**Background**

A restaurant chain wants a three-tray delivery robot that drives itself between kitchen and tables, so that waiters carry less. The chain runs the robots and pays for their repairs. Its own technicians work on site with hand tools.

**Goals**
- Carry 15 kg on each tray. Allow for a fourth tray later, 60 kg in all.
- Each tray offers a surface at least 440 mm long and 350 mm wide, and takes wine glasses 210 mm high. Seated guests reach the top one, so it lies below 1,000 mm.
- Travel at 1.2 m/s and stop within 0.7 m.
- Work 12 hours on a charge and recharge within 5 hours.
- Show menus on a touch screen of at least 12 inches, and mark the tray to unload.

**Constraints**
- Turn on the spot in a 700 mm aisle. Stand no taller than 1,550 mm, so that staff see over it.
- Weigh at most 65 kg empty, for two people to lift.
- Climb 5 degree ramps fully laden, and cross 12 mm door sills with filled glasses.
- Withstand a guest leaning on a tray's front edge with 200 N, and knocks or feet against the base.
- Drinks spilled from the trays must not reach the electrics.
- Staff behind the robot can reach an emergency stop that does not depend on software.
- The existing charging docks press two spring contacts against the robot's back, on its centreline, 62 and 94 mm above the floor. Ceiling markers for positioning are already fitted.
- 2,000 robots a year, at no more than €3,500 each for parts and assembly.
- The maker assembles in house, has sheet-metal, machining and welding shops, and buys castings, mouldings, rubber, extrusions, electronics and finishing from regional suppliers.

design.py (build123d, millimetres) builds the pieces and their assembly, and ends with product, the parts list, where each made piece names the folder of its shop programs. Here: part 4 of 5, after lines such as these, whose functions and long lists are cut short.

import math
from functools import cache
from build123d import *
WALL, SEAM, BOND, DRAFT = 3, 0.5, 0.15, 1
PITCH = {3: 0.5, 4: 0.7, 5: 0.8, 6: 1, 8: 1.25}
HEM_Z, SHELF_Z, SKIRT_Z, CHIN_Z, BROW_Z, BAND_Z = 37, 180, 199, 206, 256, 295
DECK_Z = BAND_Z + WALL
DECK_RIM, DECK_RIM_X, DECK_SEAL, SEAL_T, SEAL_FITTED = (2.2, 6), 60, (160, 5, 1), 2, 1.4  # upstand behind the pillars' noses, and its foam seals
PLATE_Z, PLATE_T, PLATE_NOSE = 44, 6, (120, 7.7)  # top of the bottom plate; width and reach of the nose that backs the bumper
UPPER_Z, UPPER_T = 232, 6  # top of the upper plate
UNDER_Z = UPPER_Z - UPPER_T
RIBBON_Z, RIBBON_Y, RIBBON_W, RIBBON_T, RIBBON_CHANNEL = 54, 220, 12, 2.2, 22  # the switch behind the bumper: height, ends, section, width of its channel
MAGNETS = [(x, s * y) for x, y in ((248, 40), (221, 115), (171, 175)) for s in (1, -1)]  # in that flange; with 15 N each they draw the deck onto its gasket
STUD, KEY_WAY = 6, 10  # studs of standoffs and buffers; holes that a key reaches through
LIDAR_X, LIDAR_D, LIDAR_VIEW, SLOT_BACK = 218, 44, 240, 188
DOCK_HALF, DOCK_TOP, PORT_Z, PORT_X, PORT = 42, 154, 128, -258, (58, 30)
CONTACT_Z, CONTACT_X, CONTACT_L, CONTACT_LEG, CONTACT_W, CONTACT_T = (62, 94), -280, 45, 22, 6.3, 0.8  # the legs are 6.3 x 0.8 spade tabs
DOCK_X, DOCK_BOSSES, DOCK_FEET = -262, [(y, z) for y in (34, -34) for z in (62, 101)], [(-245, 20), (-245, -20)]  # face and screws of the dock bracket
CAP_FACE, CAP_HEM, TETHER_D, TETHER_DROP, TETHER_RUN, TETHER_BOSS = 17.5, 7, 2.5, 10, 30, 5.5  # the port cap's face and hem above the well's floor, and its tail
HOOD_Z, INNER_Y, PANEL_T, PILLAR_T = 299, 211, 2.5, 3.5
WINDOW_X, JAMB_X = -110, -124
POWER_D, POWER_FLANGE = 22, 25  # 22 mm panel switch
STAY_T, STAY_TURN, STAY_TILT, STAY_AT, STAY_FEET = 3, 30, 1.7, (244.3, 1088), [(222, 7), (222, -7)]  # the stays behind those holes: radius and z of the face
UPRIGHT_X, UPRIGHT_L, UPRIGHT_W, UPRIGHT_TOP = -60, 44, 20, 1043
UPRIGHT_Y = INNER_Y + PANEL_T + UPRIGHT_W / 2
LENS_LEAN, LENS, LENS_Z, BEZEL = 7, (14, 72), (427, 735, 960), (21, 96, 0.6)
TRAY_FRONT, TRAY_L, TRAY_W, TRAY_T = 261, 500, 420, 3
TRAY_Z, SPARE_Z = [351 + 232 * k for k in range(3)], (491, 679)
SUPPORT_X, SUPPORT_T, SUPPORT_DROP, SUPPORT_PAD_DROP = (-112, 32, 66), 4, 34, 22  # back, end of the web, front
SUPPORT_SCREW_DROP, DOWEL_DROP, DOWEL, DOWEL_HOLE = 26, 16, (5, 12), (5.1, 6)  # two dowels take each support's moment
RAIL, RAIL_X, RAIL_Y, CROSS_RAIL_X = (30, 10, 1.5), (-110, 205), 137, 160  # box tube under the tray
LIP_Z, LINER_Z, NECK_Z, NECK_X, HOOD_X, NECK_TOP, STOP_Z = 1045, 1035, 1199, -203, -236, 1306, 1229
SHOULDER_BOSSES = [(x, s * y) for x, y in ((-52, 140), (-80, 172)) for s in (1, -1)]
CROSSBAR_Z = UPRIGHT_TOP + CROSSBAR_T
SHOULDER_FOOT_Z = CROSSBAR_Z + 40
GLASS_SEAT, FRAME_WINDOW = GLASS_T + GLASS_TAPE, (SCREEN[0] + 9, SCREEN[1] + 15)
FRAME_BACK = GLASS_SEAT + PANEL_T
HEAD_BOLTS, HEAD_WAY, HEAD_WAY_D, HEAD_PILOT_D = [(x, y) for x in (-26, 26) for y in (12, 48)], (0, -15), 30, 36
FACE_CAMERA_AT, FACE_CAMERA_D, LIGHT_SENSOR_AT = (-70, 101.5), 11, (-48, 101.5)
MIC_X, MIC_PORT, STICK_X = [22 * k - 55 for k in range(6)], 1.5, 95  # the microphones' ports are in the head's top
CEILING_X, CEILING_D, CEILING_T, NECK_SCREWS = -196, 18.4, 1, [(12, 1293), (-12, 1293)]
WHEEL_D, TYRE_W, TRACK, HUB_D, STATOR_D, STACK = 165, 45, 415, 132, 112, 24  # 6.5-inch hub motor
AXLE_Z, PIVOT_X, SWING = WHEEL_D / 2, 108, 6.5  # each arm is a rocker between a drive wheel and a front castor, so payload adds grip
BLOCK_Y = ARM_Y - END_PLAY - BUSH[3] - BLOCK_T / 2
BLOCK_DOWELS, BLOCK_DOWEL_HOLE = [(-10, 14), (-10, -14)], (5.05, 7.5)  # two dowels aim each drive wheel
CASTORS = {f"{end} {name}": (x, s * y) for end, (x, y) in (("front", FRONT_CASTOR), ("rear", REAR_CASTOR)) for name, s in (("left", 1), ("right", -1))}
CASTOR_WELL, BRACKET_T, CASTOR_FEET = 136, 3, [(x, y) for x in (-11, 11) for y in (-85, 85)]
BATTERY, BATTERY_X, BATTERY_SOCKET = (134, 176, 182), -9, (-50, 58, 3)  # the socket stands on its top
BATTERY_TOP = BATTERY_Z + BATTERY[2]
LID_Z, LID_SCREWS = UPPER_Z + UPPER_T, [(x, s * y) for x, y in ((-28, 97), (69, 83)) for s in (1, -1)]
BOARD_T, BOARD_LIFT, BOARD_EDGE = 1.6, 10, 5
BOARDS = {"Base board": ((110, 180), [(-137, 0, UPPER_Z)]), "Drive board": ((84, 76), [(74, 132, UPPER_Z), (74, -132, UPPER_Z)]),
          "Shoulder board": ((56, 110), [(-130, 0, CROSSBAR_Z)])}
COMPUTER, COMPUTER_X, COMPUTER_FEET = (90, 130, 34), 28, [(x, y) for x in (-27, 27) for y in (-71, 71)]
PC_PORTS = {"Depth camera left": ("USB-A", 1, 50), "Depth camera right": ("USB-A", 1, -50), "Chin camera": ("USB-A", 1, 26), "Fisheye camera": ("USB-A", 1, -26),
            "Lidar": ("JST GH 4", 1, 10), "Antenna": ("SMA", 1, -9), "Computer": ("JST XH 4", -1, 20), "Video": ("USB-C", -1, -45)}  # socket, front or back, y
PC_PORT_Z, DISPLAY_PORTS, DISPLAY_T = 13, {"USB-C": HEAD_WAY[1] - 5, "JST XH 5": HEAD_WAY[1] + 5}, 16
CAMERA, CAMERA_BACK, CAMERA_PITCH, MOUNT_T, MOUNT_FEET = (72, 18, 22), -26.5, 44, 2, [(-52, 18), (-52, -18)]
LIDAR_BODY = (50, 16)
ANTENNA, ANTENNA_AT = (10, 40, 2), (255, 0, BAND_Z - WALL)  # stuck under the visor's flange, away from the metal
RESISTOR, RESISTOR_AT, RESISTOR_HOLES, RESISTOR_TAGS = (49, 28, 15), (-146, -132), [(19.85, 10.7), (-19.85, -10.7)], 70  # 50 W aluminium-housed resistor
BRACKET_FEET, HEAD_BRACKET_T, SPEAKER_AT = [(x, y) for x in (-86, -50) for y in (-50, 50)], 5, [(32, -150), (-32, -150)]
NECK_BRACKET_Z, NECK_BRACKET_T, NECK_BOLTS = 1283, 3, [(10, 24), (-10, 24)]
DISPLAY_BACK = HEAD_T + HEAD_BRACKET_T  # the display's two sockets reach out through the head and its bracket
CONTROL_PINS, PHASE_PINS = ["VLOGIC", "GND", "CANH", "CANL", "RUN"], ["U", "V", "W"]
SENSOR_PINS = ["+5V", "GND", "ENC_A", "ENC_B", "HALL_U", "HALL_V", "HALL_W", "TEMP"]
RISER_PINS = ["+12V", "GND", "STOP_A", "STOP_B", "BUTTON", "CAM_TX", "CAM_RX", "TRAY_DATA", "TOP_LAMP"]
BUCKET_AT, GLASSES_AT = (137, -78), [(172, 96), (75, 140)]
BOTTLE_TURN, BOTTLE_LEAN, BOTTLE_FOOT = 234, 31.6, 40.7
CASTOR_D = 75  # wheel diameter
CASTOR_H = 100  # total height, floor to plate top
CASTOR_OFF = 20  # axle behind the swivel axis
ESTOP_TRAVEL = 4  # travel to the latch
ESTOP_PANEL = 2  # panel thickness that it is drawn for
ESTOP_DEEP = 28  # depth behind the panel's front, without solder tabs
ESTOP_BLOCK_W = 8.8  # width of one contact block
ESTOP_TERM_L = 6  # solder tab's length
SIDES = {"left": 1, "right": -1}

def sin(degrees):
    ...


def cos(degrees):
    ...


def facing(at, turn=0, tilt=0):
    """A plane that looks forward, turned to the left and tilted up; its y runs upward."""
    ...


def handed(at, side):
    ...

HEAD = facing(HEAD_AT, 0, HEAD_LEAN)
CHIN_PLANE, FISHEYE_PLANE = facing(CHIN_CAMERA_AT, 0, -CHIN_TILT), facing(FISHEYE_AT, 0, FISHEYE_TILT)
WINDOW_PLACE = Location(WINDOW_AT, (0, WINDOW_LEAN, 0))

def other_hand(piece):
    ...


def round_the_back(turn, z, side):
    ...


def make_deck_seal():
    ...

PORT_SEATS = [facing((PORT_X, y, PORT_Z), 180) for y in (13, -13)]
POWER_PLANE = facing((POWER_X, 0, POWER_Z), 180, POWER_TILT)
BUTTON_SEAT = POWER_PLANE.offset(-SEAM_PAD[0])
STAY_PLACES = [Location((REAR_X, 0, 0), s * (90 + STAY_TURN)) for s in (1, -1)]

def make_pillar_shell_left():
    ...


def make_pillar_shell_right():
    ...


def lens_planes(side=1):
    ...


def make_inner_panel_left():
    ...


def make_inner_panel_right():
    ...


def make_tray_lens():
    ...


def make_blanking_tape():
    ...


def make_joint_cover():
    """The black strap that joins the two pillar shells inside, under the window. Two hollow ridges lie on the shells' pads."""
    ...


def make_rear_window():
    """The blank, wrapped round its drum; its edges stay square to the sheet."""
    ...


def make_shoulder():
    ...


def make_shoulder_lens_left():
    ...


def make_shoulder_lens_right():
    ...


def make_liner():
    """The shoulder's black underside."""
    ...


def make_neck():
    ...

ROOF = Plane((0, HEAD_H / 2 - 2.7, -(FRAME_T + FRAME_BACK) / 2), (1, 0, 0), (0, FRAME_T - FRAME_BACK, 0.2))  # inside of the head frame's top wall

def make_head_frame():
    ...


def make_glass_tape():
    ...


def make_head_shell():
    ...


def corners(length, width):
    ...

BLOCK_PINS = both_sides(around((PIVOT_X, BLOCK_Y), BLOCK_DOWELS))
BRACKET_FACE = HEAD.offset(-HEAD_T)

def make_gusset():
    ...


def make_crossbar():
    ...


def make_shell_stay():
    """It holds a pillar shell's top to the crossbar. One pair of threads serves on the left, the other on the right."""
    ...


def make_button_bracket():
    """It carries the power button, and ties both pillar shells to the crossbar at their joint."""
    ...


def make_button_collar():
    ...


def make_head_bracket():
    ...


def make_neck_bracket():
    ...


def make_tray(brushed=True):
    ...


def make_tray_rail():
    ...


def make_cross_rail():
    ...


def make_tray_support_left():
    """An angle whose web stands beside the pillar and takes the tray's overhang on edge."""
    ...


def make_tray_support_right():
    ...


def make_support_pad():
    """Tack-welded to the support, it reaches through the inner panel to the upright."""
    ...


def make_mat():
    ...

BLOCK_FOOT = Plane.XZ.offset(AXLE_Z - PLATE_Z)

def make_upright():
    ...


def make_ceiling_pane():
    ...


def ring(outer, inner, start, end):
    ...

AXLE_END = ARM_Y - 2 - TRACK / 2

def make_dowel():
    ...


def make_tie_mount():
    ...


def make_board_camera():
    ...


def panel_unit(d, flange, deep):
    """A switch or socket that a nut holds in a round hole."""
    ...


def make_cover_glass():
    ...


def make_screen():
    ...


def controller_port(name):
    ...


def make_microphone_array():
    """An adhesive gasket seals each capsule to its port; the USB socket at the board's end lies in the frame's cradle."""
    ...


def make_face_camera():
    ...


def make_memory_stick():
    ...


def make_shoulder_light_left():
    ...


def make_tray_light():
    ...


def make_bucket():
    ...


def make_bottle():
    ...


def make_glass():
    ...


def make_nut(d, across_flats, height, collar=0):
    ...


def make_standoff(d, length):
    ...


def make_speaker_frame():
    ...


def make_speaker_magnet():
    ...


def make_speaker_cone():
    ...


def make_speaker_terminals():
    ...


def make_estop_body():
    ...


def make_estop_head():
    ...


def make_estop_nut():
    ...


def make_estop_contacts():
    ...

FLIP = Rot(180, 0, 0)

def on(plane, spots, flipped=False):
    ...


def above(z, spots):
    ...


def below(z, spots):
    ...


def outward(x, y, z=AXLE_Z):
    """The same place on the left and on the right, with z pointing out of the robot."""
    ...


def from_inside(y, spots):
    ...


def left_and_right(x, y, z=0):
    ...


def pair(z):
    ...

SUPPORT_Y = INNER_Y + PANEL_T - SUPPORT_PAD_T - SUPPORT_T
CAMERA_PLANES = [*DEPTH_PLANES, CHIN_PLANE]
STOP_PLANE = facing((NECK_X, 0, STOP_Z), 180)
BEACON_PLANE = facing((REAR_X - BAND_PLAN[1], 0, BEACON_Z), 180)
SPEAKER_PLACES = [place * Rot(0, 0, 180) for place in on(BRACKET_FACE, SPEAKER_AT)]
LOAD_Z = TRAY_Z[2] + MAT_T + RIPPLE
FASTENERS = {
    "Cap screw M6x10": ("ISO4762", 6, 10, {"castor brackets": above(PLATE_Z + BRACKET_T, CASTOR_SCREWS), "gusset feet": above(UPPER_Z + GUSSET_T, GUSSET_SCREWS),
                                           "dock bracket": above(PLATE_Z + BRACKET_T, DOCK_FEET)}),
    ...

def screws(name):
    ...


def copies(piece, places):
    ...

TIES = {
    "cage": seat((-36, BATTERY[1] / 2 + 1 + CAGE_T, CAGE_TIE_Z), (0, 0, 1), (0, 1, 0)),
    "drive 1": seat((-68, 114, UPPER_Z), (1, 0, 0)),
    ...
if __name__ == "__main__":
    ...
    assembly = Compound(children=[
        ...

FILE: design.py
        *copies(make_deck_seal(), outward(JAMB_X + 4 + DECK_SEAL[0] / 2, INNER_Y - SEAL_FITTED - 0.1, DECK_Z + DECK_RIM[1] - DECK_SEAL[1] / 2)),  # Deck seal
        *copies(make_upright(), left_and_right(UPRIGHT_X, UPRIGHT_Y)),  # Upright
        *copies(make_gusset(), left_and_right(UPRIGHT_X, INNER_Y + PANEL_T)),  # Gusset
        make_crossbar(),  # Crossbar-1
        *copies(make_shell_stay(), STAY_PLACES),  # Shell stay
        make_button_bracket(),  # Button bracket-1
        make_head_bracket(),  # Head bracket-1
        *copies(make_speaker_frame(), SPEAKER_PLACES),  # Speaker frame
        *copies(make_speaker_magnet(), SPEAKER_PLACES),  # Speaker magnet
        *copies(make_speaker_cone(), SPEAKER_PLACES),  # Speaker cone
        *copies(make_speaker_terminals(), SPEAKER_PLACES),  # Speaker terminals
        make_shoulder(),  # Shoulder-1
        make_shoulder_lens_left(),  # Shoulder lens left-1
        make_shoulder_lens_right(),  # Shoulder lens right-1
        make_shoulder_light_left(),  # Shoulder light left-1
        other_hand(make_shoulder_light_left()),  # Shoulder light right-1
        *copies(ring(5, 4, -8, 0), below(SHOULDER_FOOT_Z, SHOULDER_BOSSES)),  # Insert
        *copies(make_standoff(4, SHOULDER_FOOT_Z - CROSSBAR_Z), below(SHOULDER_FOOT_Z, SHOULDER_BOSSES)),  # Shoulder standoff
        make_liner(),  # Liner-1
        make_neck_bracket(),  # Neck bracket-1
        Pos(CEILING_X, 0, NECK_BRACKET_Z + 9) * make_board_camera(),  # Ceiling camera-1
        make_neck(),  # Neck-1
        Pos(CEILING_X, 0, NECK_TOP + SEAM - CEILING_T) * make_ceiling_pane(),  # Ceiling pane-1
        STOP_PLANE.location * make_estop_body(),  # Stop switch-1
        STOP_PLANE.location * make_estop_head(),  # Stop button-1
        STOP_PLANE.offset(ESTOP_PANEL - PANEL_T).location * make_estop_nut(),  # Stop nut-1
        STOP_PLANE.location * make_estop_contacts(),  # Stop contacts-1
        HEAD.location * make_head_shell(),  # Head shell-1
        *copies(ring(6, 5, -8, 0), on(BRACKET_FACE, HEAD_BOLTS, True)),  # Head insert
        HEAD.location * make_head_frame(),  # Head frame-1
        HEAD.offset(-GLASS_SEAT).location * make_glass_tape(),  # Glass tape-1
        HEAD.location * make_cover_glass(),  # Cover glass-1
        HEAD.location * make_screen(),  # Screen-1
        HEAD.location * ROOF.location * make_microphone_array(),  # Microphone array-1
        HEAD.location * ROOF.location * Pos(STICK_X, 0) * make_memory_stick(),  # Memory stick-1
        HEAD.location * Pos(*FACE_CAMERA_AT, -FRAME_BACK) * make_face_camera(),  # Face camera-1
        make_inner_panel_left(),  # Inner panel left-1
        make_inner_panel_right(),  # Inner panel right-1
        *copies(make_tray_lens(), lens_planes(1) + lens_planes(-1)),  # Tray lens
        *copies(make_tray_light(), [lens_planes(s)[0].location * Pos(0, (LENS_Z[2] - LENS_Z[0]) / 2 / cos(LENS_LEAN), -PANEL_T - 1.5) for s in (1, -1)]),  # Tray light
        make_pillar_shell_left(),  # Pillar shell left-1
        make_pillar_shell_right(),  # Pillar shell right-1
        make_joint_cover(),  # Joint cover-1
        POWER_PLANE.location * panel_unit(POWER_D, POWER_FLANGE, 20),  # Power button-1
        BUTTON_SEAT.location * make_button_collar(),  # Button collar-1
        BUTTON_SEAT.offset(-STAY_T).location * FLIP * make_nut(POWER_D, 25, 3),  # Power button nut-1
        WINDOW_PLACE * make_rear_window(),  # Rear window-1
        *copies(make_blanking_tape(), from_inside(INNER_Y, [(UPRIGHT_X, z - TRAY_T - SUPPORT_DROP / 2) for z in SPARE_Z])),  # Blanking tape
        *copies(make_tray_support_left(), [Pos(0, 0, z - TRAY_T) for z in TRAY_Z]),  # Tray support left
        *copies(make_tray_support_right(), [Pos(0, 0, z - TRAY_T) for z in TRAY_Z]),  # Tray support right
        *copies(make_support_pad(), [facing((UPRIGHT_X, s * (INNER_Y + PANEL_T), z - TRAY_T - SUPPORT_PAD_DROP), -90 * s) for z in TRAY_Z for s in (1, -1)]),  # Support pad
        *copies(make_dowel(), [place for z in TRAY_Z for x, height in pair(z - TRAY_T - DOWEL_DROP) for place in outward(x, SUPPORT_Y, height)] + above(PLATE_Z - PLATE_T, BLOCK_PINS)),  # Dowel
        *copies(make_tray(), [Pos(0, 0, z) for z in TRAY_Z]),  # Tray
        *copies(make_tray_rail(), [Pos(sum(RAIL_X) / 2, s * RAIL_Y, z - TRAY_T - RAIL[1] / 2) for z in TRAY_Z for s in (1, -1)]),  # Tray rail
        *copies(make_cross_rail(), [Location((CROSS_RAIL_X, 0, z - TRAY_T - RAIL[1] / 2), 90) for z in TRAY_Z]),  # Cross rail
        *copies(make_mat(), [Pos(0, 0, z) for z in TRAY_Z]),  # Mat
        Pos(*BUCKET_AT, LOAD_Z) * make_bucket(),  # Ice bucket-1
        Pos(*BUCKET_AT, LOAD_Z + 1) * Rot(0, 0, BOTTLE_TURN) * Pos(-BOTTLE_FOOT, 0, 32 * sin(BOTTLE_LEAN) + 10 - 10 * cos(BOTTLE_LEAN)) * Rot(0, BOTTLE_LEAN, 0) * make_bottle(),  # Bottle-1
        *copies(make_glass(), above(LOAD_Z, GLASSES_AT)),  # Wine glass
        *copies(make_tie_mount(), [plane for planes in TIES.values() for plane in planes]),  # Tie mount
        *screws("Cap screw M6x10"),  # Cap screw M6x10
        *screws("Cap screw M6x12"),  # Cap screw M6x12
        *screws("Cap screw M6x16"),  # Cap screw M6x16
        *screws("Cap screw M6x25"),  # Cap screw M6x25
        *screws("Preload screw"),  # Preload screw
        *screws("Set screw M4x8"),  # Set screw M4x8
        *screws("Castor bolt"),  # Castor bolt
        *screws("Rocker bolt"),  # Rocker bolt
        *screws("Button screw M6x16"),  # Button screw M6x16
        *screws("Button screw M5x12"),  # Button screw M5x12
        *screws("Cap screw M4x8"),  # Cap screw M4x8
        *screws("Cap screw M4x16"),  # Cap screw M4x16
        *screws("Cap screw M3x6"),  # Cap screw M3x6
        *screws("Cap screw M3x8"),  # Cap screw M3x8
        *screws("Cap screw M3x12"),  # Cap screw M3x12
        *screws("Tray screw"),  # Tray screw
        *screws("Deck screw"),  # Deck screw
        *screws("Visor screw"),  # Visor screw
        *screws("Cover screw"),  # Cover screw
        *screws("Chin screw"),  # Chin screw
        *screws("Tapping screw"),  # Tapping screw
        *screws("Window screw"),  # Window screw
        *screws("Seam screw"),  # Seam screw
    ])

    UP, DOWN, AHEAD, BACK = (0, 0, 1), (0, 0, -1), (1, 0, 0), (-1, 0, 0)

    def some(name, *numbers):
        return [f"{name}-{k}" for k in numbers]

    def first(name, count):
        return some(name, *range(1, count + 1))

    def job(wanted):
        """The fasteners that do this job, each with the way it comes from."""
        name, jobs = next((name, kind[3]) for name, kind in FASTENERS.items() if wanted in kind[3])
        every = [(task, place) for task, places in jobs.items() for place in places]
        return [(f"{name}-{k}", tuple(round(v, 4) + 0 for v in Plane(place).z_dir)) for k, (task, place) in enumerate(every, 1) if task == wanted]

    def put(names, way=None, travel=60):
        return {"put": [names] if isinstance(names, str) else names, **({"from": tuple(way), "travel": travel} if way is not None else {})}

    def fasten(wanted, which=slice(None), travel=40):
        fasteners = job(wanted)[which]
        return [put([name for name, w in fasteners if w == way], way, travel) for way in dict.fromkeys(w for _, w in fasteners)]

    def group(name, *steps):
        return {"group": name, "steps": list(steps)}

    def made(material, finish, *names):
        return {name: {"folder": name.lower().replace(" ", "_"), "material": material, "finish": finish} for name in names}

    def bought(what, material, finish, grams, *threads):
        return {"bought": what, "material": material, "finish": finish, "grams": grams, **({"threads": list(threads)} if threads else {})}

    def thread(male, d, start, end, x=0, y=0):
        return {"male": male, "d": d, "pitch": PITCH.get(d, 1), "from": [x, y, start], "to": [x, y, end]}

    def standoff(d, length, grams):
        return bought(f"male-female hexagon standoff M{d} x {length} + {STUD}, brass", "brass", "nickel", grams, thread(True, d, 0, -STUD), thread(False, d, length, length - 2 * d - 1))

    def suspension(side, s, k):
        out, inn = (0, s, 0), (0, -s, 0)
        return [group(f"{side} block", put(f"Pivot block-{k}"), put(f"Pivot bush-{k}", out), put(f"Pivot bush-{k + 2}", inn)),
                group(f"{side} arm", put(f"Swing arm-{k}"), put(f"Pivot pin-{k}", inn), put(f"@{side} block", inn), put(f"Circlip-{k}", inn), put(f"Torsion bar-{k}", out, 190),
                      *fasten("arm keys", slice(k - 1, k)), put(f"Preload lever-{k}", inn), *fasten("lever keys", slice(k - 1, k))),
                put(f"@{side} arm", out, 20)]

    def arm_stop(side, k):
        return [group(f"{side} stop", put(f"Stop bracket-{k}"), put(f"Buffer-{k}", DOWN, 20)), put(f"@{side} stop", UP, 100)]

    def castor(k, carrier, bolt, length):
        a, b, c, d = some(bolt, *range(1, 9))[4 * ((k - 1) % 2):][:4]
        return [group(f"castor {k}", put([f"Castor plate-{k}", f"Castor fork-{k}", f"Castor wheel-{k}"]), {"put": [a, b], "path": [[0, 0, -length - SEAM], [-80, 0, 0]]},
                      put([c, d], DOWN, 25), put(carrier, UP), put(some("Castor nut", *range(4 * k - 3, 4 * k + 1)), UP)), put(f"@castor {k}", UP, 120)]

    def wheel(s, k):
        return [put([f"Hub stator-{k}", f"Hub winding-{k}", f"Hub rotor-{k}", f"Hub bearing-{k}", f"Hub bearing-{k + 2}", f"Tyre-{k}"], (0, s, 0), 110), put(f"Axle cap-{k}", BACK)]

    def support(side, s, k, tray):
        name = f"{side} support {tray}"
        return [group(name, put(f"Tray support {side}-{tray}"), put(f"Support pad-{2 * tray - 2 + k}", (0, s, 0)), put(dowels(k, tray), (0, s, 0))), put(f"@{name}", (0, -s, 0))]

    def dowels(k, tray):
        return some("Dowel", 4 * tray - 4 + k, 4 * tray - 2 + k)

    def rails(tray):
        return [*some("Tray rail", 2 * tray - 1, 2 * tray), f"Cross rail-{tray}"]

    def camera(k, mount):
        plane = CAMERA_PLANES[k - 1]
        return [group(f"camera {k}", put(mount), put(f"Depth camera-{k}", plane.z_dir), *fasten("cameras", slice(2 * k - 2, 2 * k))), put(f"@camera {k}", UP)]

    def inner_panel(side, s, k):
        return [group(f"{side} panel", put(f"Inner panel {side}-1"), put(some("Tray lens", 3 * k - 2, 3 * k - 1, 3 * k), (0, s, 0)), put(f"Tray light-{k}", (0, s, 0))), put(f"@{side} panel", (0, -s, 0))]

    WHITE, BLACK, GREY, BLUE, PANE = "#f2f2f4 plastic", "#1b1c1f plastic", "#33363c plastic", "#35c4ff plastic", "#0b0b0d plastic"
    HUB = "hub servo motor 6.5 inch, 24 V 200 W, 6.5 Nm, 1024-line encoder and Hall sensors, IP65"
    CASTOR = "short-trail robot castor, plate 77 x 67, wheel 75 x 25 polyurethane, trail 20, 75 kg"
    DISPLAY = "touch display module 14 inch 1080p with USB hub, 12 V 9 W"
    SPEAKER = "full-range loudspeaker 40 x 40 x 18, 4 ohm, 3 W"
    STOP = "emergency stop button 16 mm, 30 mm head, twist release, 2 NC"
    BOTH, PLATE_DOWELS = [("left", 1, 1), ("right", -1, 2)], some("Dowel", 13, 14, 15, 16)
    LIGHTS = [(f"{place} lens {side}-1", f"{place} light {side}-1", cover) for place, cover in (("Front", "Skirt-1"), ("Rear", "Skirt-1"), ("Shoulder", "Shoulder-1")) for side in SIDES]
    PLATE_TIES, RISER_TIES = ["drive 1", "drive 2", "foot", "lead"], [name for name in TIES if name.startswith("riser")]

    def mounts(places, sides=(1, 2)):
        return [f"Tie mount-{2 * list(TIES).index(place) + k}" for place in places for k in sides]

    def xyz(point):
        return [round(v, 2) + 0 for v in point]

    def ties(k, bundle, *places):
        return {place: {"tie": mounts([place], [k])[0], "at": xyz(TIES[place][k - 1].offset(4 + bundle / 2).origin), "along": xyz(TIES[place][k - 1].x_dir)} for place in places}

    def tape(copy, at, along):
        return {"by": "tape", "on": copy, "at": xyz(at), "along": xyz(along)}

    def socket(copy, ref, **more):
        return {"board": copy, "ref": ref, **more}

    def end(copy, by, at, out, row=None, **more):
        return {"on": copy, "by": by, "at": xyz(at), "out": xyz(out), **({"row": xyz(row)} if row else {}), **more}

    def straight(a, b, rows):
        """Wires from each pin of one end to the same pin of the other: (net, wire, amps)."""
        return [[net, f"{a}.{pin}", f"{b}.{pin}", wire, amps] for pin, (net, wire, amps) in enumerate(rows, 1)]

    def supply(net, size, amps):
        return [(net, f"{size} red", amps), ("GND", f"{size} black", amps)]

    def signals(nets, size="AWG26"):
        return [(net, f"{size} {colour}", 0.05) for net, colour in zip(nets, ("yellow", "green", "blue", "white", "orange", "violet", "grey"))]

    def harness(name, after, ends, runs, holds=None, **conductors):
        return {"name": name, "after": after, "ends": ends, "holds": holds or {}, "runs": runs, **conductors}

    def mirrored(s, *via):
        return [list(handed(item, s)) if isinstance(item, tuple) else item for item in via]

    def computer(port):
        kind, s, y = PC_PORTS[port]
        return end("Computer-1", kind, (COMPUTER_X + s * COMPUTER[0] / 2, y, LID_Z + PC_PORT_Z), (s, 0, 0), LEFT)

    def display(kind):
        return end("Screen-1", kind, HEAD.from_local_coords((0, DISPLAY_PORTS[kind], -DISPLAY_BACK)), -HEAD.z_dir, LEFT)

    def usb(name, unit, plane, *via):
        ends = {"unit": end(unit, "lead", plane.origin, -plane.z_dir), "pc": computer(name)}
        return harness(name, BASE, ends, [["unit", *via, "pc"]], cables=[{"kind": "USB cable", "d": 3.2, "from": "unit", "to": "pc", "amps": 0.4}])

    def head_lead(name, plane, length):
        port, plane = (Plane(HEAD.location * one.location) for one in (controller_port(name), plane))
        ends = {"unit": end(f"{name}-1", "lead", plane.origin, plane.z_dir, LEFT), "hub": end("Screen-1", "JST GH 4", port.origin, port.z_dir, LEFT)}
        return harness(name, "Screen-1", ends, [["unit", length, "hub"]], wires=straight("unit", "hub", supply("+5V", "AWG28", 0.2) + signals(["D+", "D-"], "AWG28")))

    def side_harnesses(side, s, k):
        drive, strip_end = f"Drive board-{k}", lens_planes(s)[2]
        yield harness(f"Drive {side}", BASE, {"power": socket(BASE, f"J{k + 1}"), "in": socket(drive, "J1")},
                      [mirrored(s, "power", 100, (-100, 98, 270), "drive 1"), {"via": ["drive 1", 40, "drive 2"], "cover": "tape"}, ["drive 2", 90, "in"]], ties(k, 6, "drive 1", "drive 2"),
                      wires=straight("power", "in", supply(f"VMOT_{side[0].upper()}>VMOT", "AWG16 silicone", 8)[::-1]))
        control = straight("bus", "can", supply("VLOGIC", "AWG26", 0.1) + signals(CONTROL_PINS[2:]))
        yield harness(f"Bus {side}", BASE, {"bus": socket(BASE, f"J{k + 3}"), "can": socket(drive, "J4")},
                      [["bus", 106, "lid", *([78] if s > 0 else [146, [22, -105, 272], [36, -150, 282]]), "can"]], {"lid": tape("Battery lid-1", (-12, s * 85, LID_Z + 2.2), AHEAD)},
                      wires=[wire for wire in control if "CAN" not in wire[0]],
                      cables=[{"kind": "2x0.14 twisted pair, 120 ohm", "d": 2.4, "from": "bus", "to": "can", "cores": [["CANH", "3", "3", "yellow", 0.05], ["CANL", "4", "4", "green", 0.05]]}])
        yield harness(f"Motor {side}", BASE, {"hub": end(f"Hub stator-{k}", "lead", (0, s * (TRACK / 2 + AXLE_END), AXLE_Z), (0, -s, 0), pitch=0.4), "phases": socket(drive, "J2"), "sensors": socket(drive, "J3")},
                      [{"via": mirrored(s, "hub", 135, (-8, 126, 84), (-40, 118, 110), "cage", 110, (-6, 125, 215), "fork"), "cover": "braid"}, ["fork", 95, "phases"], ["fork", 50, "sensors"]],
                      ties(k, 5.5, "cage") | {"fork": {"at": [2, s * 130, 255], "along": UP}},
                      wires=[[net, f"hub.{pin}", f"phases.{pin}", f"AWG18 PTFE {colour}", 8] for pin, (net, colour) in enumerate(zip(PHASE_PINS, ("yellow", "green", "blue")), 1)]
                      + [[net, f"hub.{pin + 3}", f"sensors.{pin}", wire, amps] for pin, (net, wire, amps) in enumerate(supply("+5V", "AWG28 PTFE", 0.1) + signals(SENSOR_PINS[2:], "AWG28 PTFE"), 1)])
        yield harness(f"Tray light {side}", f"@{side} panel", {"strip": end(f"Tray light-{k}", "lead", strip_end.from_local_coords((0, LENS[1] / 2, -PANEL_T - 2.25)), strip_end.y_dir, strip_end.x_dir), "board": socket(TOP_BOARD, f"J{k + 6}")},
                      [mirrored(s, "strip", 38, "panel", 148, (-28, 200, 1054), (-38, 140, 1054), "tape", 95, "board")],
                      {"panel": tape(f"Inner panel {side}-1", (-23, s * (INNER_Y + PANEL_T + 1.3), 1033), UP), "tape": tape("Crossbar-1", (-62, s * 96, CROSSBAR_Z + 1.5), (-1, -s, 0))},
                      wires=straight("strip", "board", [("+12V", "AWG24 red", 0.25), (f"DATA_{side[0].upper()}", "AWG26 green", 0.01), ("GND", "AWG24 black", 0.25)]))

    def skirt_lights():
        """Their leads are taped into the loose skirt, and end in an inline plug that the skirt comes off at."""
        def inline(mate, way):
            return {"by": "Micro-Fit 2x4", "at": [-185, -25, 165], "out": [way, 0, 0], "row": UP, "mates": f"{mate}.plug"}
        ends, holds, runs, wires, rows = {"plug": inline("Skirt feed", -1)}, {"fork": {"at": [-238, -25, 165], "along": AHEAD}}, [["left 78", 90, "fork"], ["right 78", 45, "fork"], ["fork", 50, "plug"]], [], []
        for side, s, k in BOTH:
            ends[f"front {side}"] = end(f"Front light {side}-1", "lead", (52.5, s * 252.5, 108), (-0.55, -s * 0.25, 0.8))
            ends[f"rear {side}"] = end(f"Rear light {side}-1", "lead", (-254.2, s * 88, 174), (0.1, -s, 0))
            places = {f"{side} {turn}": round_the_back(turn, 162, s).offset(249.2) for turn in (2, 26, 50, 78)}
            holds |= {name: tape("Skirt-1", plane.origin, plane.x_dir * s) for name, plane in places.items()}
            a, b, c, d = places
            runs += [[f"front {side}", 105, a, 106, b, 106, c, 124, d], [f"rear {side}", 42, d]]
            for place in ("front", "rear"):
                for pin, row in enumerate((("+12V_LED", "AWG26 red", 0.1), (f"{place.upper()}_LAMP", "AWG26 blue", 0.1)), 1):
                    rows.append(row)
                    wires.append([row[0], f"{place} {side}.{pin}", f"plug.{len(rows)}", *row[1:]])
        return [harness("Skirt lights", "Rear light right-1", ends, runs, holds, wires=wires),
                harness("Skirt feed", BASE, {"plug": inline("Skirt lights", 1), "board": socket(BASE, "J8")},
                        [{"via": ["plug", 290, [-145, -45, 165], [-170, -62, 175], [-222, -8, 210], [-224, -5, 245], "board"], "cover": "tape"}], wires=straight("plug", "board", rows))]

    def relief(side):
        """Keeps the pull off the soldered leads."""
        return {"relief": tape("Dock bracket-1", (DOCK_X + BRACKET_T + 2.2, side * 8, 88), UP)}

    def behind_bracket(x, y, bundle):
        return {"back": tape("Head bracket-1", BRACKET_FACE.from_local_coords((x, y, -HEAD_BRACKET_T - bundle / 2 - 0.3)), HEAD.y_dir)}

    def riser(s):
        return mirrored(s, "foot", 150, (-20, 185, 246), (-26, 220, 282), *[item for tie in RISER_TIES for item in (tie, 141)][:-1])

    def over_crossbar(s):
        return mirrored(s, 168, (-30, 218, 1054), (-44, 196, 1067), (-66, 158, 1060), "top")

    # Rails
    #   VBAT    25.6 V, 30 A fuse: battery; charged through diodes from the dock contacts or the socket, 7.5 A fuse. Each input is sensed ahead of its diodes.
    #           All of the pack's current passes a 0.5 milliohm shunt, whose gauge counts the charge in and out
    #   VMOT    25.6 V, 15 A fuse a side (8 A rated, 15 A peak): VBAT through two soft-starting transistor switches in series to each drive board;
    #           its bridge feeds the hub motor, and the same lead brings back encoder, Hall sensors and thermistor
    #   VBRAKE  5 A fuse, behind those switches: a comparator turns the brake resistor on at 32 V (260 W), should the pack refuse the braking current
    #   VON     25.6 V, 5 A fuse: behind the main switch and the latch that the power button sets and the controller lets go
    #   VLOGIC  25.6 V, 1 A fuse: from VON to the drive boards' 65 V converters, for their controllers and gate drivers
    #   +12V    5 A converter on VON: computer (3 A fuse), skirt lights (1 A), riser (3 A) for display, amplifier, ceiling camera (0.5 A) and the other lights
    #   +5V     a converter on each board; cameras and lidar take theirs from the computer, face camera and microphones from the display
    # Each of the stop button's two contacts opens one of the two switches, without software. The drives keep VLOGIC: they brake into the pack
    # through the switches' body diodes, and short the windings once they stand. Switched off, the robot is pushed freely.
    # Every stop is ramped at 1.2 m/s2 at most, and at 0.35 down a ramp, where the speed is held to 0.6 m/s. The bumper's switch is read by the left drive, which halts both over the CAN bus.
    BASE, TOP_BOARD, LEFT = "Base board-1", "Shoulder board-1", (0, 1, 0)
    STOP_TABS = {str(pin): [NECK_X + ESTOP_DEEP + ESTOP_TERM_L, y, STOP_Z + z] for pin, (y, z) in enumerate(corners(ESTOP_BLOCK_W, 13.3), 1)}
    harnesses = [
        harness("Battery", BASE, {"pack": end("Battery-1", "XT60", (BATTERY_X + BATTERY_SOCKET[0], BATTERY_SOCKET[1], BATTERY_TOP + BATTERY_SOCKET[2]), UP, LEFT), "board": socket(BASE, "J1")},
                [["pack", 165, [-80, 54, 278], [-150, 30, 284], "board"]], wires=straight("pack", "board", supply("BAT", "AWG14 silicone", 18)[::-1])),
        harness("Charge", "@dock", {**{name: end(f"Dock contact-{k}", "spade 6.3", (CONTACT_X + CONTACT_LEG - 1, (CONTACT_T - CONTACT_L) / 2, z), AHEAD) for k, (name, z) in enumerate(zip(("minus", "plus"), CONTACT_Z), 1)},
                                 "socket": end("Charge socket-1", "solder", PORT_SEATS[0].offset(-16).origin, AHEAD, LEFT, pitch=5), "board": socket(BASE, "J6", after=BASE)},
                [["minus", 80, [-232, -12, 75], "pair"], ["plus", 51, "pair"], ["pair", 49, "fork"], ["socket", 75, [-230, 13, 118], [-250, 9, 106], "relief", 140, [-242, 12, 66], [-222, 14, 100], "fork"], ["fork", 135, [-213, -6, 245], "board"]],
                {"pair": {"at": [-218, -4, 118], "along": UP}, "fork": {"at": [-215, -4, 165], "along": UP}} | relief(1),
                wires=[["DOCK", "plus.1", "board.1", "AWG18 red", 5.6], ["GND", "minus.1", "board.2", "AWG18 black", 5.6], ["CHARGER", "socket.1", "board.3", "AWG18 red", 5.6], ["GND", "socket.2", "board.4", "AWG18 black", 5.6]]),
        harness("Main switch", "@dock", {"switch": end("Main switch-1", "solder", PORT_SEATS[1].offset(-20).origin, AHEAD, LEFT, pitch=5), "board": socket(BASE, "J7", after=BASE)},
                [["switch", 78, [-227, -13, 118], [-250, -9, 106], "relief", 285, [-242, -2, 66], [-208, 4, 110], [-225, 5, 215], [-225, 6, 250], "board"]], relief(-1),
                wires=straight("switch", "board", [("SWITCH", "AWG20 red", 3), ("VMAIN", "AWG20 orange", 3)])),
        harness("Dock receiver", "@band", {"unit": end("Dock receiver-1", "lead", BEACON_PLANE.offset(-9).origin, AHEAD, LEFT), "board": socket(BASE, "J9")},
                [["unit", 110, [-240, 22, 256], [-205, 46, 268], "board"]], wires=straight("unit", "board", supply("+5V", "AWG26", 0.02) + signals(["BEACON"]))),
        harness("Brake resistor", BASE, {"board": socket(BASE, "J12"), **{name: end("Brake resistor-1", "solder", (RESISTOR_AT[0] + s * RESISTOR_TAGS / 2, RESISTOR_AT[1], UPPER_Z + RESISTOR[2] / 2), (0, 1, 1))
                                                                          for name, s in (("front", 1), ("back", -1))}},
                [["board", 75, "front"], ["board", 100, "back"]], wires=[["BRAKE", "board.1", "back.1", "AWG20 silicone orange", 3], ["VBRAKE", "board.3", "front.1", "AWG20 silicone red", 3]]),
        harness("Bumper", "Bumper switch-1", {"switch": end("Bumper switch-1", "lead", (272.5, 0, RIBBON_Z), BACK, LEFT), "board": socket("Drive board-1", "J5", after="@front")},
                [{"via": ["switch", 45, "cover", 385, [225, 12, 130], [160, 10, 158], [143, 8, 182], [143, 3, 228], [132, 22, 268], [112, 75, 278], "board"], "cover": "twisted"}],
                {"cover": tape("Front cover-1", (263.6, 0, 90), (-1, 0, 12))}, wires=straight("switch", "board", signals(["BUMP", "GND"]))),
        *skirt_lights(),
        *[one for side in BOTH for one in side_harnesses(*side)],
        harness("Computer", BASE, {"board": socket(BASE, "J10"), "pc": computer("Computer")}, [["board", 90, "pc"]],
                wires=straight("board", "pc", supply("+12V_PC", "AWG22", 1.9) + signals(["PC_TX", "PC_RX"]))),
        usb("Depth camera left", "Depth camera-1", Plane(CAMERA_PLANES[0].location * Pos(0, 2, CAMERA_BACK)), 145),
        usb("Depth camera right", "Depth camera-2", Plane(CAMERA_PLANES[1].location * Pos(0, 2, CAMERA_BACK)), 145),
        usb("Chin camera", "Depth camera-3", Plane(CHIN_PLANE.location * Pos(0, 2, CAMERA_BACK)), 94, "lead", 65) | {"holds": ties(1, 3.2, "lead")},
        usb("Fisheye camera", "Fisheye camera-1", FISHEYE_PLANE.offset(-WALL - 9), 265, [170, -3, 155], [147, -4, 182], [152, -6, 240], [128, -20, 256]),
        harness("Lidar", BASE, {"unit": end("Lidar-1", "lead", (LIDAR_X - LIDAR_BODY[0] / 2, 5, UNDER_Z - 14), BACK, LEFT), "pc": computer("Lidar")},
                [["unit", 135, [160, 5, 216], [148, 6, 236], [110, 10, 246], "pc"]], wires=straight("unit", "pc", supply("+5V", "AWG26", 0.4) + signals(["LIDAR_TX", "LIDAR_RX"]))),
        harness("Antenna", BASE, {"unit": end("Antenna-1", "lead", Vector(ANTENNA_AT) - (ANTENNA[0] / 2, 0, ANTENNA[2] / 2), BACK), "pc": computer("Antenna")},
                [["unit", 120, "lead", 80, "pc"]], ties(2, 1.8, "lead"), cables=[{"kind": "coax", "d": 1.8, "from": "unit", "to": "pc"}]),
        harness("Riser", BASE, {"base": socket(BASE, "J11"), "board": socket(TOP_BOARD, "J1", after="@crossbar")}, [{"via": ["base", 110, [-85, 112, 266], *riser(1), *over_crossbar(1), 90, "board"], "cover": "braid"}],
                ties(1, 5, "foot", *RISER_TIES, "top"), wires=straight("base", "board", supply("+12V_TOP>+12V", "AWG22", 2) + signals(RISER_PINS[2:], "AWG24"))),
        harness("Video", BASE, {"pc": computer("Video"), "display": display("USB-C")},
                [["pc", 130, [-64, -70, 256], [-60, -112, 256], *riser(-1)], {"via": [RISER_TIES[-1], *over_crossbar(-1)], "cover": "braid"},
                 ["top", 185, [-112, -66, 1090], "back", 135, [-125, -18, 1180], [-140, -8, 1202], "display"]],
                ties(2, 4, "foot", *RISER_TIES, "top") | behind_bracket(-22, -112, 4), cables=[{"kind": "USB cable", "d": 4, "from": "pc", "to": "display", "amps": 0.1}]),
        harness("Display supply", "@crossbar", {"board": socket(TOP_BOARD, "J2"), "display": display("JST XH 5")},
                [{"via": ["board", 130, "back", 135, [-122, 22, 1205], [-128, 10, 1228], "display"], "cover": "tape"}], behind_bracket(20, -92, 4),
                wires=straight("board", "display", supply("+12V", "AWG22", 0.8) + signals(["LEFT", "RIGHT", "GND"]))),
        head_lead("Face camera", Plane((FACE_CAMERA_AT[0], FACE_CAMERA_AT[1] - 7, -FRAME_BACK - 3.7), z_dir=(0, -1, -0.3)), 65),
        head_lead("Microphone array", Plane(ROOF.location * Pos(25, 0, -3.1)).reverse(), 80),
        harness("Speakers", "@crossbar", {"board": socket(TOP_BOARD, "J5"), **{side: end(f"Speaker terminals-{k}", "solder", (SPEAKER_PLACES[k - 1] * Pos(0, -16.8, -9.5)).position, -HEAD.z_dir, LEFT, pitch=6) for side, _, k in BOTH}},
                [["board", 85, side] for side in SIDES],
                wires=[[net, f"board.{pin}", to, f"AWG24 {'red' if '+' in net else 'black'}", 0.9] for pin, (net, to) in enumerate((("RIGHT+", "right.1"), ("RIGHT-", "right.2"), ("LEFT-", "left.2"), ("LEFT+", "left.1")), 1)]),
        harness("Shoulder lights", "@shoulder", {"board": socket(TOP_BOARD, "J9"), **{side: end(f"Shoulder light {side}-1", "lead", (-6.6, s * 150, 1057.2), (-0.2, -s, 0)) for side, s, _ in BOTH}},
                [["board", 190, [-124, 0, 1090], [-92, 66, 1070], "left tape"], ["board", 95, "right tape"],
                 *[{"via": mirrored(s, f"{side} tape", 108, (-36, 88, 1058), (-14, 112, 1064), side), "cover": "sleeve"} for side, s, _ in BOTH]],
                {f"{side} tape": tape("Crossbar-1", (-56, s * 76, CROSSBAR_Z + 1.5), (2, s, 0)) for side, s, _ in BOTH},
                wires=[[net, f"board.{3 * k - 3 + pin}", f"{side}.{pin}", f"AWG24 {colour}", 0.1] for side, _, k in BOTH for pin, net, colour in ((1, "+12V", "red"), (2, "TOP_LAMP", "blue"))]),
        harness("Ceiling camera", "Ceiling camera-1", {"unit": end("Ceiling camera-1", "lead", (CEILING_X + 14, -8, NECK_BRACKET_Z + 4.5), AHEAD, LEFT), "board": socket(TOP_BOARD, "J4")},
                [{"via": ["unit", 195, [-160, -24, 1284], [-142, -24, 1236], "back", 135, "board"], "cover": "tape"}], behind_bracket(-2, -92, 3),
                wires=straight("unit", "board", supply("+12V_CAM", "AWG26", 0.1) + signals(["CAM_TX", "CAM_RX"]))),
        harness("Stop", "@neck", {"button": end("Stop contacts-1", "solder", (STOP_TABS["1"][0], 0, STOP_Z), AHEAD, pins=STOP_TABS), "board": socket(TOP_BOARD, "J3")}, [["button", 185, [-155, -12, 1210], [-160, -28, 1130], "board"]],
                wires=straight("button", "board", signals(["+12V", "STOP_A", "STOP_B", "+12V"], "AWG24"))),
        harness("Power button", "Power button nut-1", {"button": end("Power button-1", "lead", POWER_PLANE.offset(-20).origin, AHEAD, LEFT), "board": socket(TOP_BOARD, "J6")}, [["button", 130, "board"]],
                wires=straight("button", "board", signals(["BUTTON", "GND"]))),
    ]
    product = {
        "name": "Restaurant delivery robot",
        "yearly": 2000,
        "pieces": {
            **made("mild steel S235", "black paint", "Bottom plate", "Castor bracket", "Rocker plate", "Dock bracket", "Battery cage", "Support pad"),
            **made("mild steel S235", "zinc steel", "Gusset", "Camera mount", "Chin mount", "Head bracket", "Neck bracket", "Shell stay", "Button bracket", "Axle cap"),
            **made("structural steel S355", "black paint", "Stop bracket", "Tray support left", "Tray support right"),  # the cold-forming grade S355MC
            **made("structural steel S355", "zinc steel", "Preload lever"),
            **made("aluminium 5052-H32", "#232529 paint", "Tray"),
            **made("aluminium 6061-T6", "aluminium", "Upper plate", "Battery lid", "Crossbar", "Pivot block", "Anchor block", "Frame post"),
            **made("aluminium 7075-T6", "aluminium", "Swing arm"),
            **made("aluminium 6063-T6", "aluminium", "Upright", "Button collar"),
            **made("aluminium 6063-T6", "#232529 paint", "Tray rail", "Cross rail"),
            **made("stainless steel 420", "stainless steel", "Pivot pin"),
            **made("alloy steel 42CrMo4", "blackened steel", "Torsion bar"),
            **made("phosphor bronze", "nickel", "Dock contact"),
            **made("PC-ABS", WHITE, "Front cover", "Chin", "Band", "Pillar shell left", "Pillar shell right", "Head shell"),
            **made("PC-ABS", GREY, "Skirt", "Dock panel", "Visor", "Neck", "Head frame"),
            **made("PC-ABS", BLACK, "Deck", "Inner panel left", "Inner panel right", "Joint cover", "Shoulder", "Liner"),
            **made("PC", BLUE, *[lens[:-2] for lens, _, _ in LIGHTS]),
            **made("PC", "#c9d3e2 plastic", "Tray lens"),
            **made("acrylic", PANE, "Depth pane", "Chin pane", "Fisheye pane"),
            **made("acrylic", "#101114 clear", "Rear window", "Ceiling pane"),
            **made("rubber EPDM", "black rubber", "Bumper", "Port cap"),
            **made("silicone", "#2a2c2f rubber", "Mat"),
            **made("foam", "black foam", "Battery pad", "Deck seal", "Deck gasket", "Glass tape"),
            **made("PET", "#26282c plastic", "Blanking tape"),
            **made("FR4", "green", *BOARDS),
            "Hub stator": bought(HUB, "steel", "steel", 1000),
            "Hub winding": bought(HUB, "copper", "copper", 450),
            "Hub rotor": bought(HUB, "aluminium", "aluminium", 1100),
            "Hub bearing": bought(HUB, "steel", "steel", 30),
            "Tyre": bought(HUB, "rubber", "black rubber", 390),
            "Castor plate": bought(CASTOR, "zinc steel", "zinc steel", 153),
            "Castor fork": bought(CASTOR, "zinc steel", "zinc steel", 194),
            "Castor wheel": bought(CASTOR, "rubber", "grey", 87),
            "Pivot bush": bought("flanged plain bush 16 x 18 x 12, flange 24, plastic", "acetal", "grey plastic", 1.2),  # sold oversize for an H7 seat, and drawn as pressed in
            "Circlip": bought("external circlip DIN 471 16 x 1", "spring steel", "blackened steel", 0.8) | {"flexible": True},
            "Buffer": bought("rubber buffer 15 x 10, one stud M4 x 6", "rubber", "black rubber", 5, thread(True, 4, 0, -STUD)),
            "Lower buffer": bought("rubber buffer 20 x 5, one stud M6 x 6", "rubber", "black rubber", 6, thread(True, 6, 0, -STUD)),
            "Skid": bought("nylon foot 20 x 23, one stud M6 x 6", "PA6", BLACK, 11, thread(True, 6, 0, -STUD)),
            "Grommet": bought("rubber grommet 30 x 24 x 6", "rubber", "black rubber", 4),
            "Battery": bought("LiFePO4 battery pack 25.6 V 25 Ah with protection board, 30 A fuse and thermistor", "ABS", "#1f6fb5 plastic", 6000),
            "Computer": bought("eight-core Android computer with Wi-Fi in a finned case, 12 V 15 W", "aluminium", "black anodised", 450),
            "Antenna": bought("self-adhesive Wi-Fi antenna 40 x 10, 2.4 and 5 GHz, with RG178 lead and SMA plug", "FR4", BLACK, 2),
            "Brake resistor": bought("aluminium-housed wirewound resistor 3.9 ohm 50 W", "aluminium", "gold anodised", 32),
            "Bumper switch": bought("self-adhesive ribbon switch 12 x 2.2 with lead and 8k2 end resistor, 24 V 20 mA", "PVC", BLACK, 22),
            "Deck magnet": bought("neodymium disc magnet 10 x 3, N42", "steel", "nickel", 1.8),
            "Magnet keeper": bought("self-adhesive steel disc 12 x 1 for magnets", "steel", "zinc", 0.9),
            "Lidar": bought("time-of-flight lidar, 5 V 2 W", "PC", BLACK, 90, *[thread(False, 3, 0, -7, 0, y) for _, y in MOUNT_FEET]),
            "Depth camera": bought("infrared depth and colour camera module with USB lead, 5 V 2 W", "aluminium", "black anodised", 45, *[thread(False, 3, CAMERA_BACK, CAMERA_BACK + 6, s * CAMERA_PITCH / 2, 2) for s in (1, -1)]),
            "Fisheye camera": bought("fisheye camera module with USB lead, 5 V 1 W", "ABS", BLACK, 14),
            "Ceiling camera": bought("infrared positioning camera module with serial lead, 12 V 1 W", "ABS", BLACK, 14),
            "Dock receiver": bought("infrared dock receiver module, 5 V 0.1 W", "PC", PANE, 12),
            "Speaker frame": bought(SPEAKER, "zinc steel", "zinc steel", 27),
            "Speaker magnet": bought(SPEAKER, "hard ferrite", "black ferrite", 16),
            "Speaker cone": bought(SPEAKER, "paper", "black paper", 0.8) | {"flexible": True},
            "Speaker terminals": bought(SPEAKER, "tinned brass on fibre board", "tin", 0.38),
            "Cover glass": bought(DISPLAY, "glass", "#0a0a0c paint", 100),
            "Screen": bought(DISPLAY, "glass", "#2f3f4c paint", 720),
            "Microphone array": bought("six-microphone array board with gasket, USB lead and a USB socket, 5 V 0.5 W", "FR4", "green", 10),
            "Face camera": bought("camera module with USB lead, 5 V 1 W", "ABS", "#3a3a40 plastic", 2),
            "Stop switch": bought(STOP, "PA6", BLACK, 5, thread(True, 16, -9.5, -0.5)),
            "Stop nut": bought(STOP, "PA6", "grey plastic", 1.5, thread(False, 16, -5.9, -2)),
            "Stop contacts": bought(STOP, "PA6", "grey plastic", 5),
            "Stop button": bought(STOP, "PA6", "red plastic", 6),
            "Power button": bought("panel push button 22 mm, momentary, 24 V 2 A", "stainless steel", "stainless steel", 22, thread(True, 22, 0, -20)),
            "Power button nut": bought("panel nut M22 x 1", "brass", "nickel", 4, thread(False, 22, 0, 3)),
            "Main switch": bought("panel push switch 16 mm, latching, 36 V 5 A", "stainless steel", "stainless steel", 14, thread(True, 16, 0, -20)),
            "Charge socket": bought("GX16 panel socket, 2 pins, 7 A", "zinc", "nickel", 9, thread(True, 16, 0, -16)),
            "Panel nut": bought("panel nut M16 x 1", "brass", "nickel", 3, thread(False, 16, 0, 3)),
            **{light[:-2]: bought("self-adhesive flexible LED strip with leads, blue, 12 V 1 W, " + light[:-2].lower(), "PC", "white plastic", 3) for _, light, _ in LIGHTS},
            "Tray light": bought("self-adhesive addressable LED strip with leads, 12 V 3 W", "PC", "white plastic", 14),
            "Board standoff": standoff(3, BOARD_LIFT, 2),
            "Deck standoff": standoff(4, BAND_Z - WALL - UPPER_Z, 21),
            "Skirt standoff": standoff(4, UNDER_Z - SKIRT_Z, 9),
            "Front standoff": standoff(4, UNDER_Z - SHELF_Z, 16),
            "Shoulder standoff": standoff(4, SHOULDER_FOOT_Z - CROSSBAR_Z, 14),
            "Tie mount": bought("self-adhesive cable tie mount 12.5 x 12.5", "PA6", "white plastic", 0.3),
            "Insert": {"bought": "INSERT M4x8"},
            "Head insert": {"bought": "INSERT M5x8"},
            "Castor nut": {"bought": "ISO7040 M8"},
            "Lock nut": {"bought": "ISO4032 M6"},
            "Dowel": {"bought": "ISO2338 5x12"},
            **{name: {"bought": f"{standard} {'' if standard == 'TAPPING' else 'M'}{d}x{length}", "finish": "blackened steel" if standard in ("ISO10642", "ISO7380") else "zinc steel"} for name, (standard, d, length, _) in FASTENERS.items()},
            "Ice bucket": bought("ice bucket", "stainless steel", "stainless steel", 650) | {"prop": True},
            "Bottle": bought("bottle of sparkling wine", "glass", "#c79a45 paint", 1500) | {"prop": True},
            "Wine glass": bought("wine glass", "glass", "clear", 150) | {"prop": True},
            "Memory stick": bought("USB memory stick", "ABS", "#4456c7 plastic", 4) | {"prop": True},
        },
        "bodies": {
            "chassis": ["Bottom plate-1"],
            **{f"{side} arm": [f"{name}-{k}" for name in ("Swing arm", "Pivot pin", "Circlip", "Axle cap", "Hub stator", "Hub winding", "Set screw M4x8", "Rocker plate", "Castor plate")]
               + [name for task, count in (("axles", 2), ("rockers", 2), ("front castors", 4)) for name, _ in job(task)[count * (k - 1):count * k]]
               + some("Castor nut", *range(4 * k - 3, 4 * k + 1)) for side, _, k in BOTH},
            **{f"{side} wheel": [f"Hub rotor-{k}", f"Tyre-{k}", *some("Hub bearing", k, k + 2)] for side, _, k in BOTH},
            **{f"{name} fork": [f"Castor fork-{k}"] for k, name in enumerate(CASTORS, 1)},
            **{f"{name} roller": [f"Castor wheel-{k}"] for k, name in enumerate(CASTORS, 1)},
            "stop button": ["Stop button-1"],
            "port cap": ["Port cap-1"],
        },
        "joins": [
            *[[f"Pivot pin-{k}", f"Swing arm-{k}", "press"] for k in (1, 2)],
            *[[f"Pivot bush-{k + j}", f"Pivot block-{k}", "press"] for k in (1, 2) for j in (0, 2)],
            *[[name, "Shoulder-1", "press"] for name in first("Insert", 4)],  # knurled and set with heat
            *[[name, "Head shell-1", "press"] for name in first("Head insert", 4)],  # knurled and set with heat
            *[[f"Support pad-{2 * tray - 2 + k}", f"Tray support {side}-{tray}", "weld"] for side, _, k in BOTH for tray in (1, 2, 3)],  # two TIG tacks, before the powder coat
            *[[name, f"Tray support {side}-{tray}", "press"] for side, _, k in BOTH for tray in (1, 2, 3) for name in dowels(k, tray)],  # m6 in a reamed hole
            *[[name, "Bottom plate-1", "press"] for name in PLATE_DOWELS],  # m6 in a reamed hole
            *[[name, f"Tray-{tray}", "weld"] for tray in (1, 2, 3) for name in rails(tray)],  # TIG stitches, before the powder coat
            *[[name, f"Cross rail-{tray}", "weld"] for tray in (1, 2, 3) for name in rails(tray)[:2]],
            *[[name, "Upper plate-1", "snap"] for name in first("Grommet", 4)],  # a rubber lip
            *[[a, b, "glue"] for lens, light, cover in LIGHTS for a, b in ((lens, cover), (light, lens))],
            *[[lens, other, "glue"] for side, _, k in BOTH for lens in some("Tray lens", 3 * k - 2, 3 * k - 1, 3 * k) for other in (f"Inner panel {side}-1", f"Tray light-{k}")],
            *[[name, host, "glue"] for piece, host in (("Deck magnet", "Visor-1"), ("Magnet keeper", "Deck-1")) for name in first(piece, len(MAGNETS))],
            *[[f"Deck magnet-{k}", f"Magnet keeper-{k}", "magnet"] for k, _ in enumerate(MAGNETS, 1)],
            *[[tape, f"Inner panel {side}-1", "glue"] for side, _, k in BOTH for tape in some("Blanking tape", k, k + 2)],
            *[[a, b, "glue"] for a, b in (("Battery pad-1", "Battery cage-1"), ("Battery pad-2", "Battery lid-1"), ("Deck seal-1", "Deck-1"), ("Deck seal-2", "Deck-1"), ("Dock contact-1", "Dock panel-1"), ("Dock contact-2", "Dock panel-1"),
                                          ("Deck gasket-1", "Deck-1"), ("Glass tape-1", "Head frame-1"), ("Cover glass-1", "Glass tape-1"), ("Bumper switch-1", "Front cover-1"),
                                          ("Bumper-1", "Front cover-1"), ("Fisheye pane-1", "Front cover-1"), ("Chin pane-1", "Chin-1"), ("Visor-1", "Band-1"),
                                          ("Depth pane-1", "Visor-1"), ("Depth pane-2", "Visor-1"), ("Antenna-1", "Visor-1"), ("Dock receiver-1", "Band-1"), ("Ceiling pane-1", "Neck-1"))],
            *[[a, b, "glue"] for a, b in (("Fisheye camera-1", "Front cover-1"), ("Ceiling camera-1", "Neck bracket-1"),
                                          ("Microphone array-1", "Head frame-1"), ("Face camera-1", "Head frame-1"))],  # double-sided tape, renewed when they are changed
            *[[name, host, "glue"] for host, places in (("Battery cage-1", ["cage"]), ("Upper plate-1", PLATE_TIES), ("Crossbar-1", ["top"])) for name in mounts(places)],
            *[[name, f"Upright-{k}", "glue"] for k in (1, 2) for name in mounts(RISER_TIES, [k])],
            *[[f"Mat-{k}", f"Tray-{k}", "rests"] for k in (1, 2, 3)],
            *[[name, "Mat-3", "rests"] for name in ("Ice bucket-1", "Wine glass-1", "Wine glass-2")],
            ["Bottle-1", "Ice bucket-1", "rests"],
            ["Memory stick-1", "Microphone array-1", "rests"],
        ],

        "joints": [
            *[{"name": f"{side} suspension", "type": "hinge", "on": "chassis", "moves": f"{side} arm", "at": [PIVOT_X, s * BLOCK_Y, AXLE_Z], "axis": [0, 1, 0], "range": [-SWING, SWING], "flexes": f"Torsion bar-{k}"} for side, s, k in BOTH],  # it rocks only where the floor under wheel and castors is uneven
            *[{"name": f"{side} drive", "type": "hinge", "on": f"{side} arm", "moves": f"{side} wheel", "at": [0, s * TRACK / 2, AXLE_Z], "axis": [0, 1, 0]} for side, s, _ in BOTH],
            *[{"name": f"{name} swivel", "type": "hinge", "on": f"{name.split()[1]} arm" if x > 0 else "chassis", "moves": f"{name} fork", "at": [x, y, CASTOR_H], "axis": [0, 0, 1]} for name, (x, y) in CASTORS.items()],
            *[{"name": f"{name} castor", "type": "hinge", "on": f"{name} fork", "moves": f"{name} roller", "at": [x - CASTOR_OFF, y, CASTOR_D / 2], "axis": [0, 1, 0]} for name, (x, y) in CASTORS.items()],
            {"name": "emergency stop", "type": "slide", "on": "chassis", "moves": "stop button", "at": [NECK_X, 0, STOP_Z], "axis": [1, 0, 0], "range": [0, ESTOP_TRAVEL]},
            {"name": "charging port", "type": "slide", "on": "chassis", "moves": "port cap", "at": [PORT_X, 0, PORT_Z], "axis": [-1, 0, 0], "range": [0, TETHER_RUN], "holds_by": ["Port cap-1", "Dock panel-1"]},
        ],
        "stops": [{"joint": f"{side} suspension", "at": at, "between": [f"Swing arm-{k}", f"{buffer}-{k}"]} for side, _, k in BOTH for at, buffer in ((-SWING, "Lower buffer"), (SWING, "Buffer"))]
        + [{"joint": "charging port", "at": TETHER_RUN, "between": ["Port cap-1", "Dock panel-1"]}],
        "drives": [{"joint": f"{side} drive", "by": [f"Hub stator-{k}", f"Hub rotor-{k}"], "rated": 6.5, "peak": 15, "speed": 834} for side, _, k in BOTH],  # 1.2 m/s
        "rolls": {"along": [1, 0, 0], "wheels": [[f"{side} drive", f"Tyre-{k}"] for side, _, k in BOTH] + [[f"{name} castor", f"Castor wheel-{k}"] for k, name in enumerate(CASTORS, 1)]},
        "tools": [{"on": f"Tray-{k}", "at": [TRAY_FRONT - TRAY_L / 2, 0, z], "payload_kg": 15} for k, z in enumerate(TRAY_Z, 1)],
        "carries": [{"on": [f"Tray-{k}"], "newtons": 150} for k in (1, 2, 3)],
        "spec": {"size": [558, 525, 1375], "grams": 55000, "volts": 25.6, "run_hours": 12,
                 "loads": [{"on": "Tray-2", "newtons": 200, "way": [0, 0, -1], "at": [TRAY_FRONT - 10, 0, TRAY_Z[1]]}]},  # a hand that leans on a tray
        "harnesses": harnesses,
        "tolerances": {name: {"general": "ISO 2768-mK", "datums": [list(seat)], "features": [{"at": list(spot), "size": "H7", "position": zone} for spot in spots]} for name, zone, seat, spots in (
            ("Bottom plate", 0.09, (PIVOT_X, BLOCK_Y, PLATE_Z), [(x, y, PLATE_Z - PLATE_T / 2) for x, y in BLOCK_PINS]),
            ("Pivot block", 0.05, BLOCK_FOOT.origin, [BLOCK_FOOT.from_local_coords((*spot, -BLOCK_DOWEL_HOLE[1] / 2)) for spot in BLOCK_DOWELS]))},
        "order": [
            put("Bottom plate-1"), put(first("Skid", 2), DOWN),
            put(first("Lower buffer", 2) + PLATE_DOWELS, UP),
            group("rockers", put("Anchor block-1"), *[step for side in BOTH for step in suspension(*side)]), put("@rockers", UP, 150),
            *[step for side, _, k in BOTH for step in arm_stop(side, k)],
            *fasten("blocks"), *fasten("stops"), *[step for _, s, k in BOTH for step in wheel(s, k)], *fasten("axles"),
            *[step for k in (1, 2) for step in castor(k, f"Rocker plate-{k}", "Rocker bolt", 20)], *fasten("rockers"),
            *[step for k in (1, 2) for step in castor(k + 2, f"Castor bracket-{k}", "Castor bolt", 16)], *fasten("castor brackets"),
            *[step for k in (1, 2) for step in (group(f"preload {k}", put(f"Preload screw-{k}"), put(f"Lock nut-{k}", DOWN)), put(f"@preload {k}", UP, 65))],
            put("Battery cage-1", UP, 100), *fasten("cage"), put("Battery pad-1", UP), *[put(mounts(["cage"], [k]), (0, s, 0), 30) for _, s, k in BOTH],
            put(first("Frame post", 5), UP, 200), *fasten("post feet"),
            group("dock", put("Dock panel-1"), put(["Dock contact-1", "Dock contact-2", "Charge socket-1", "Main switch-1"], BACK), put(first("Panel nut", 2), AHEAD),
                  put("Dock bracket-1", AHEAD), *fasten("dock panel"), put("Port cap-1", BACK)),
            put("@dock", UP), *fasten("dock bracket"),
            group("upper frame", put("Upper plate-1"), put(first("Grommet", 4), UP), put(first("Skirt standoff", 6) + first("Front standoff", 4), DOWN),
                  put(first("Upright", 2), UP), *fasten("uprights"), put(first("Gusset", 2), UP), *fasten("gussets"), *fasten("gusset feet")),
            put("@upper frame", UP, 100), *fasten("post heads"),
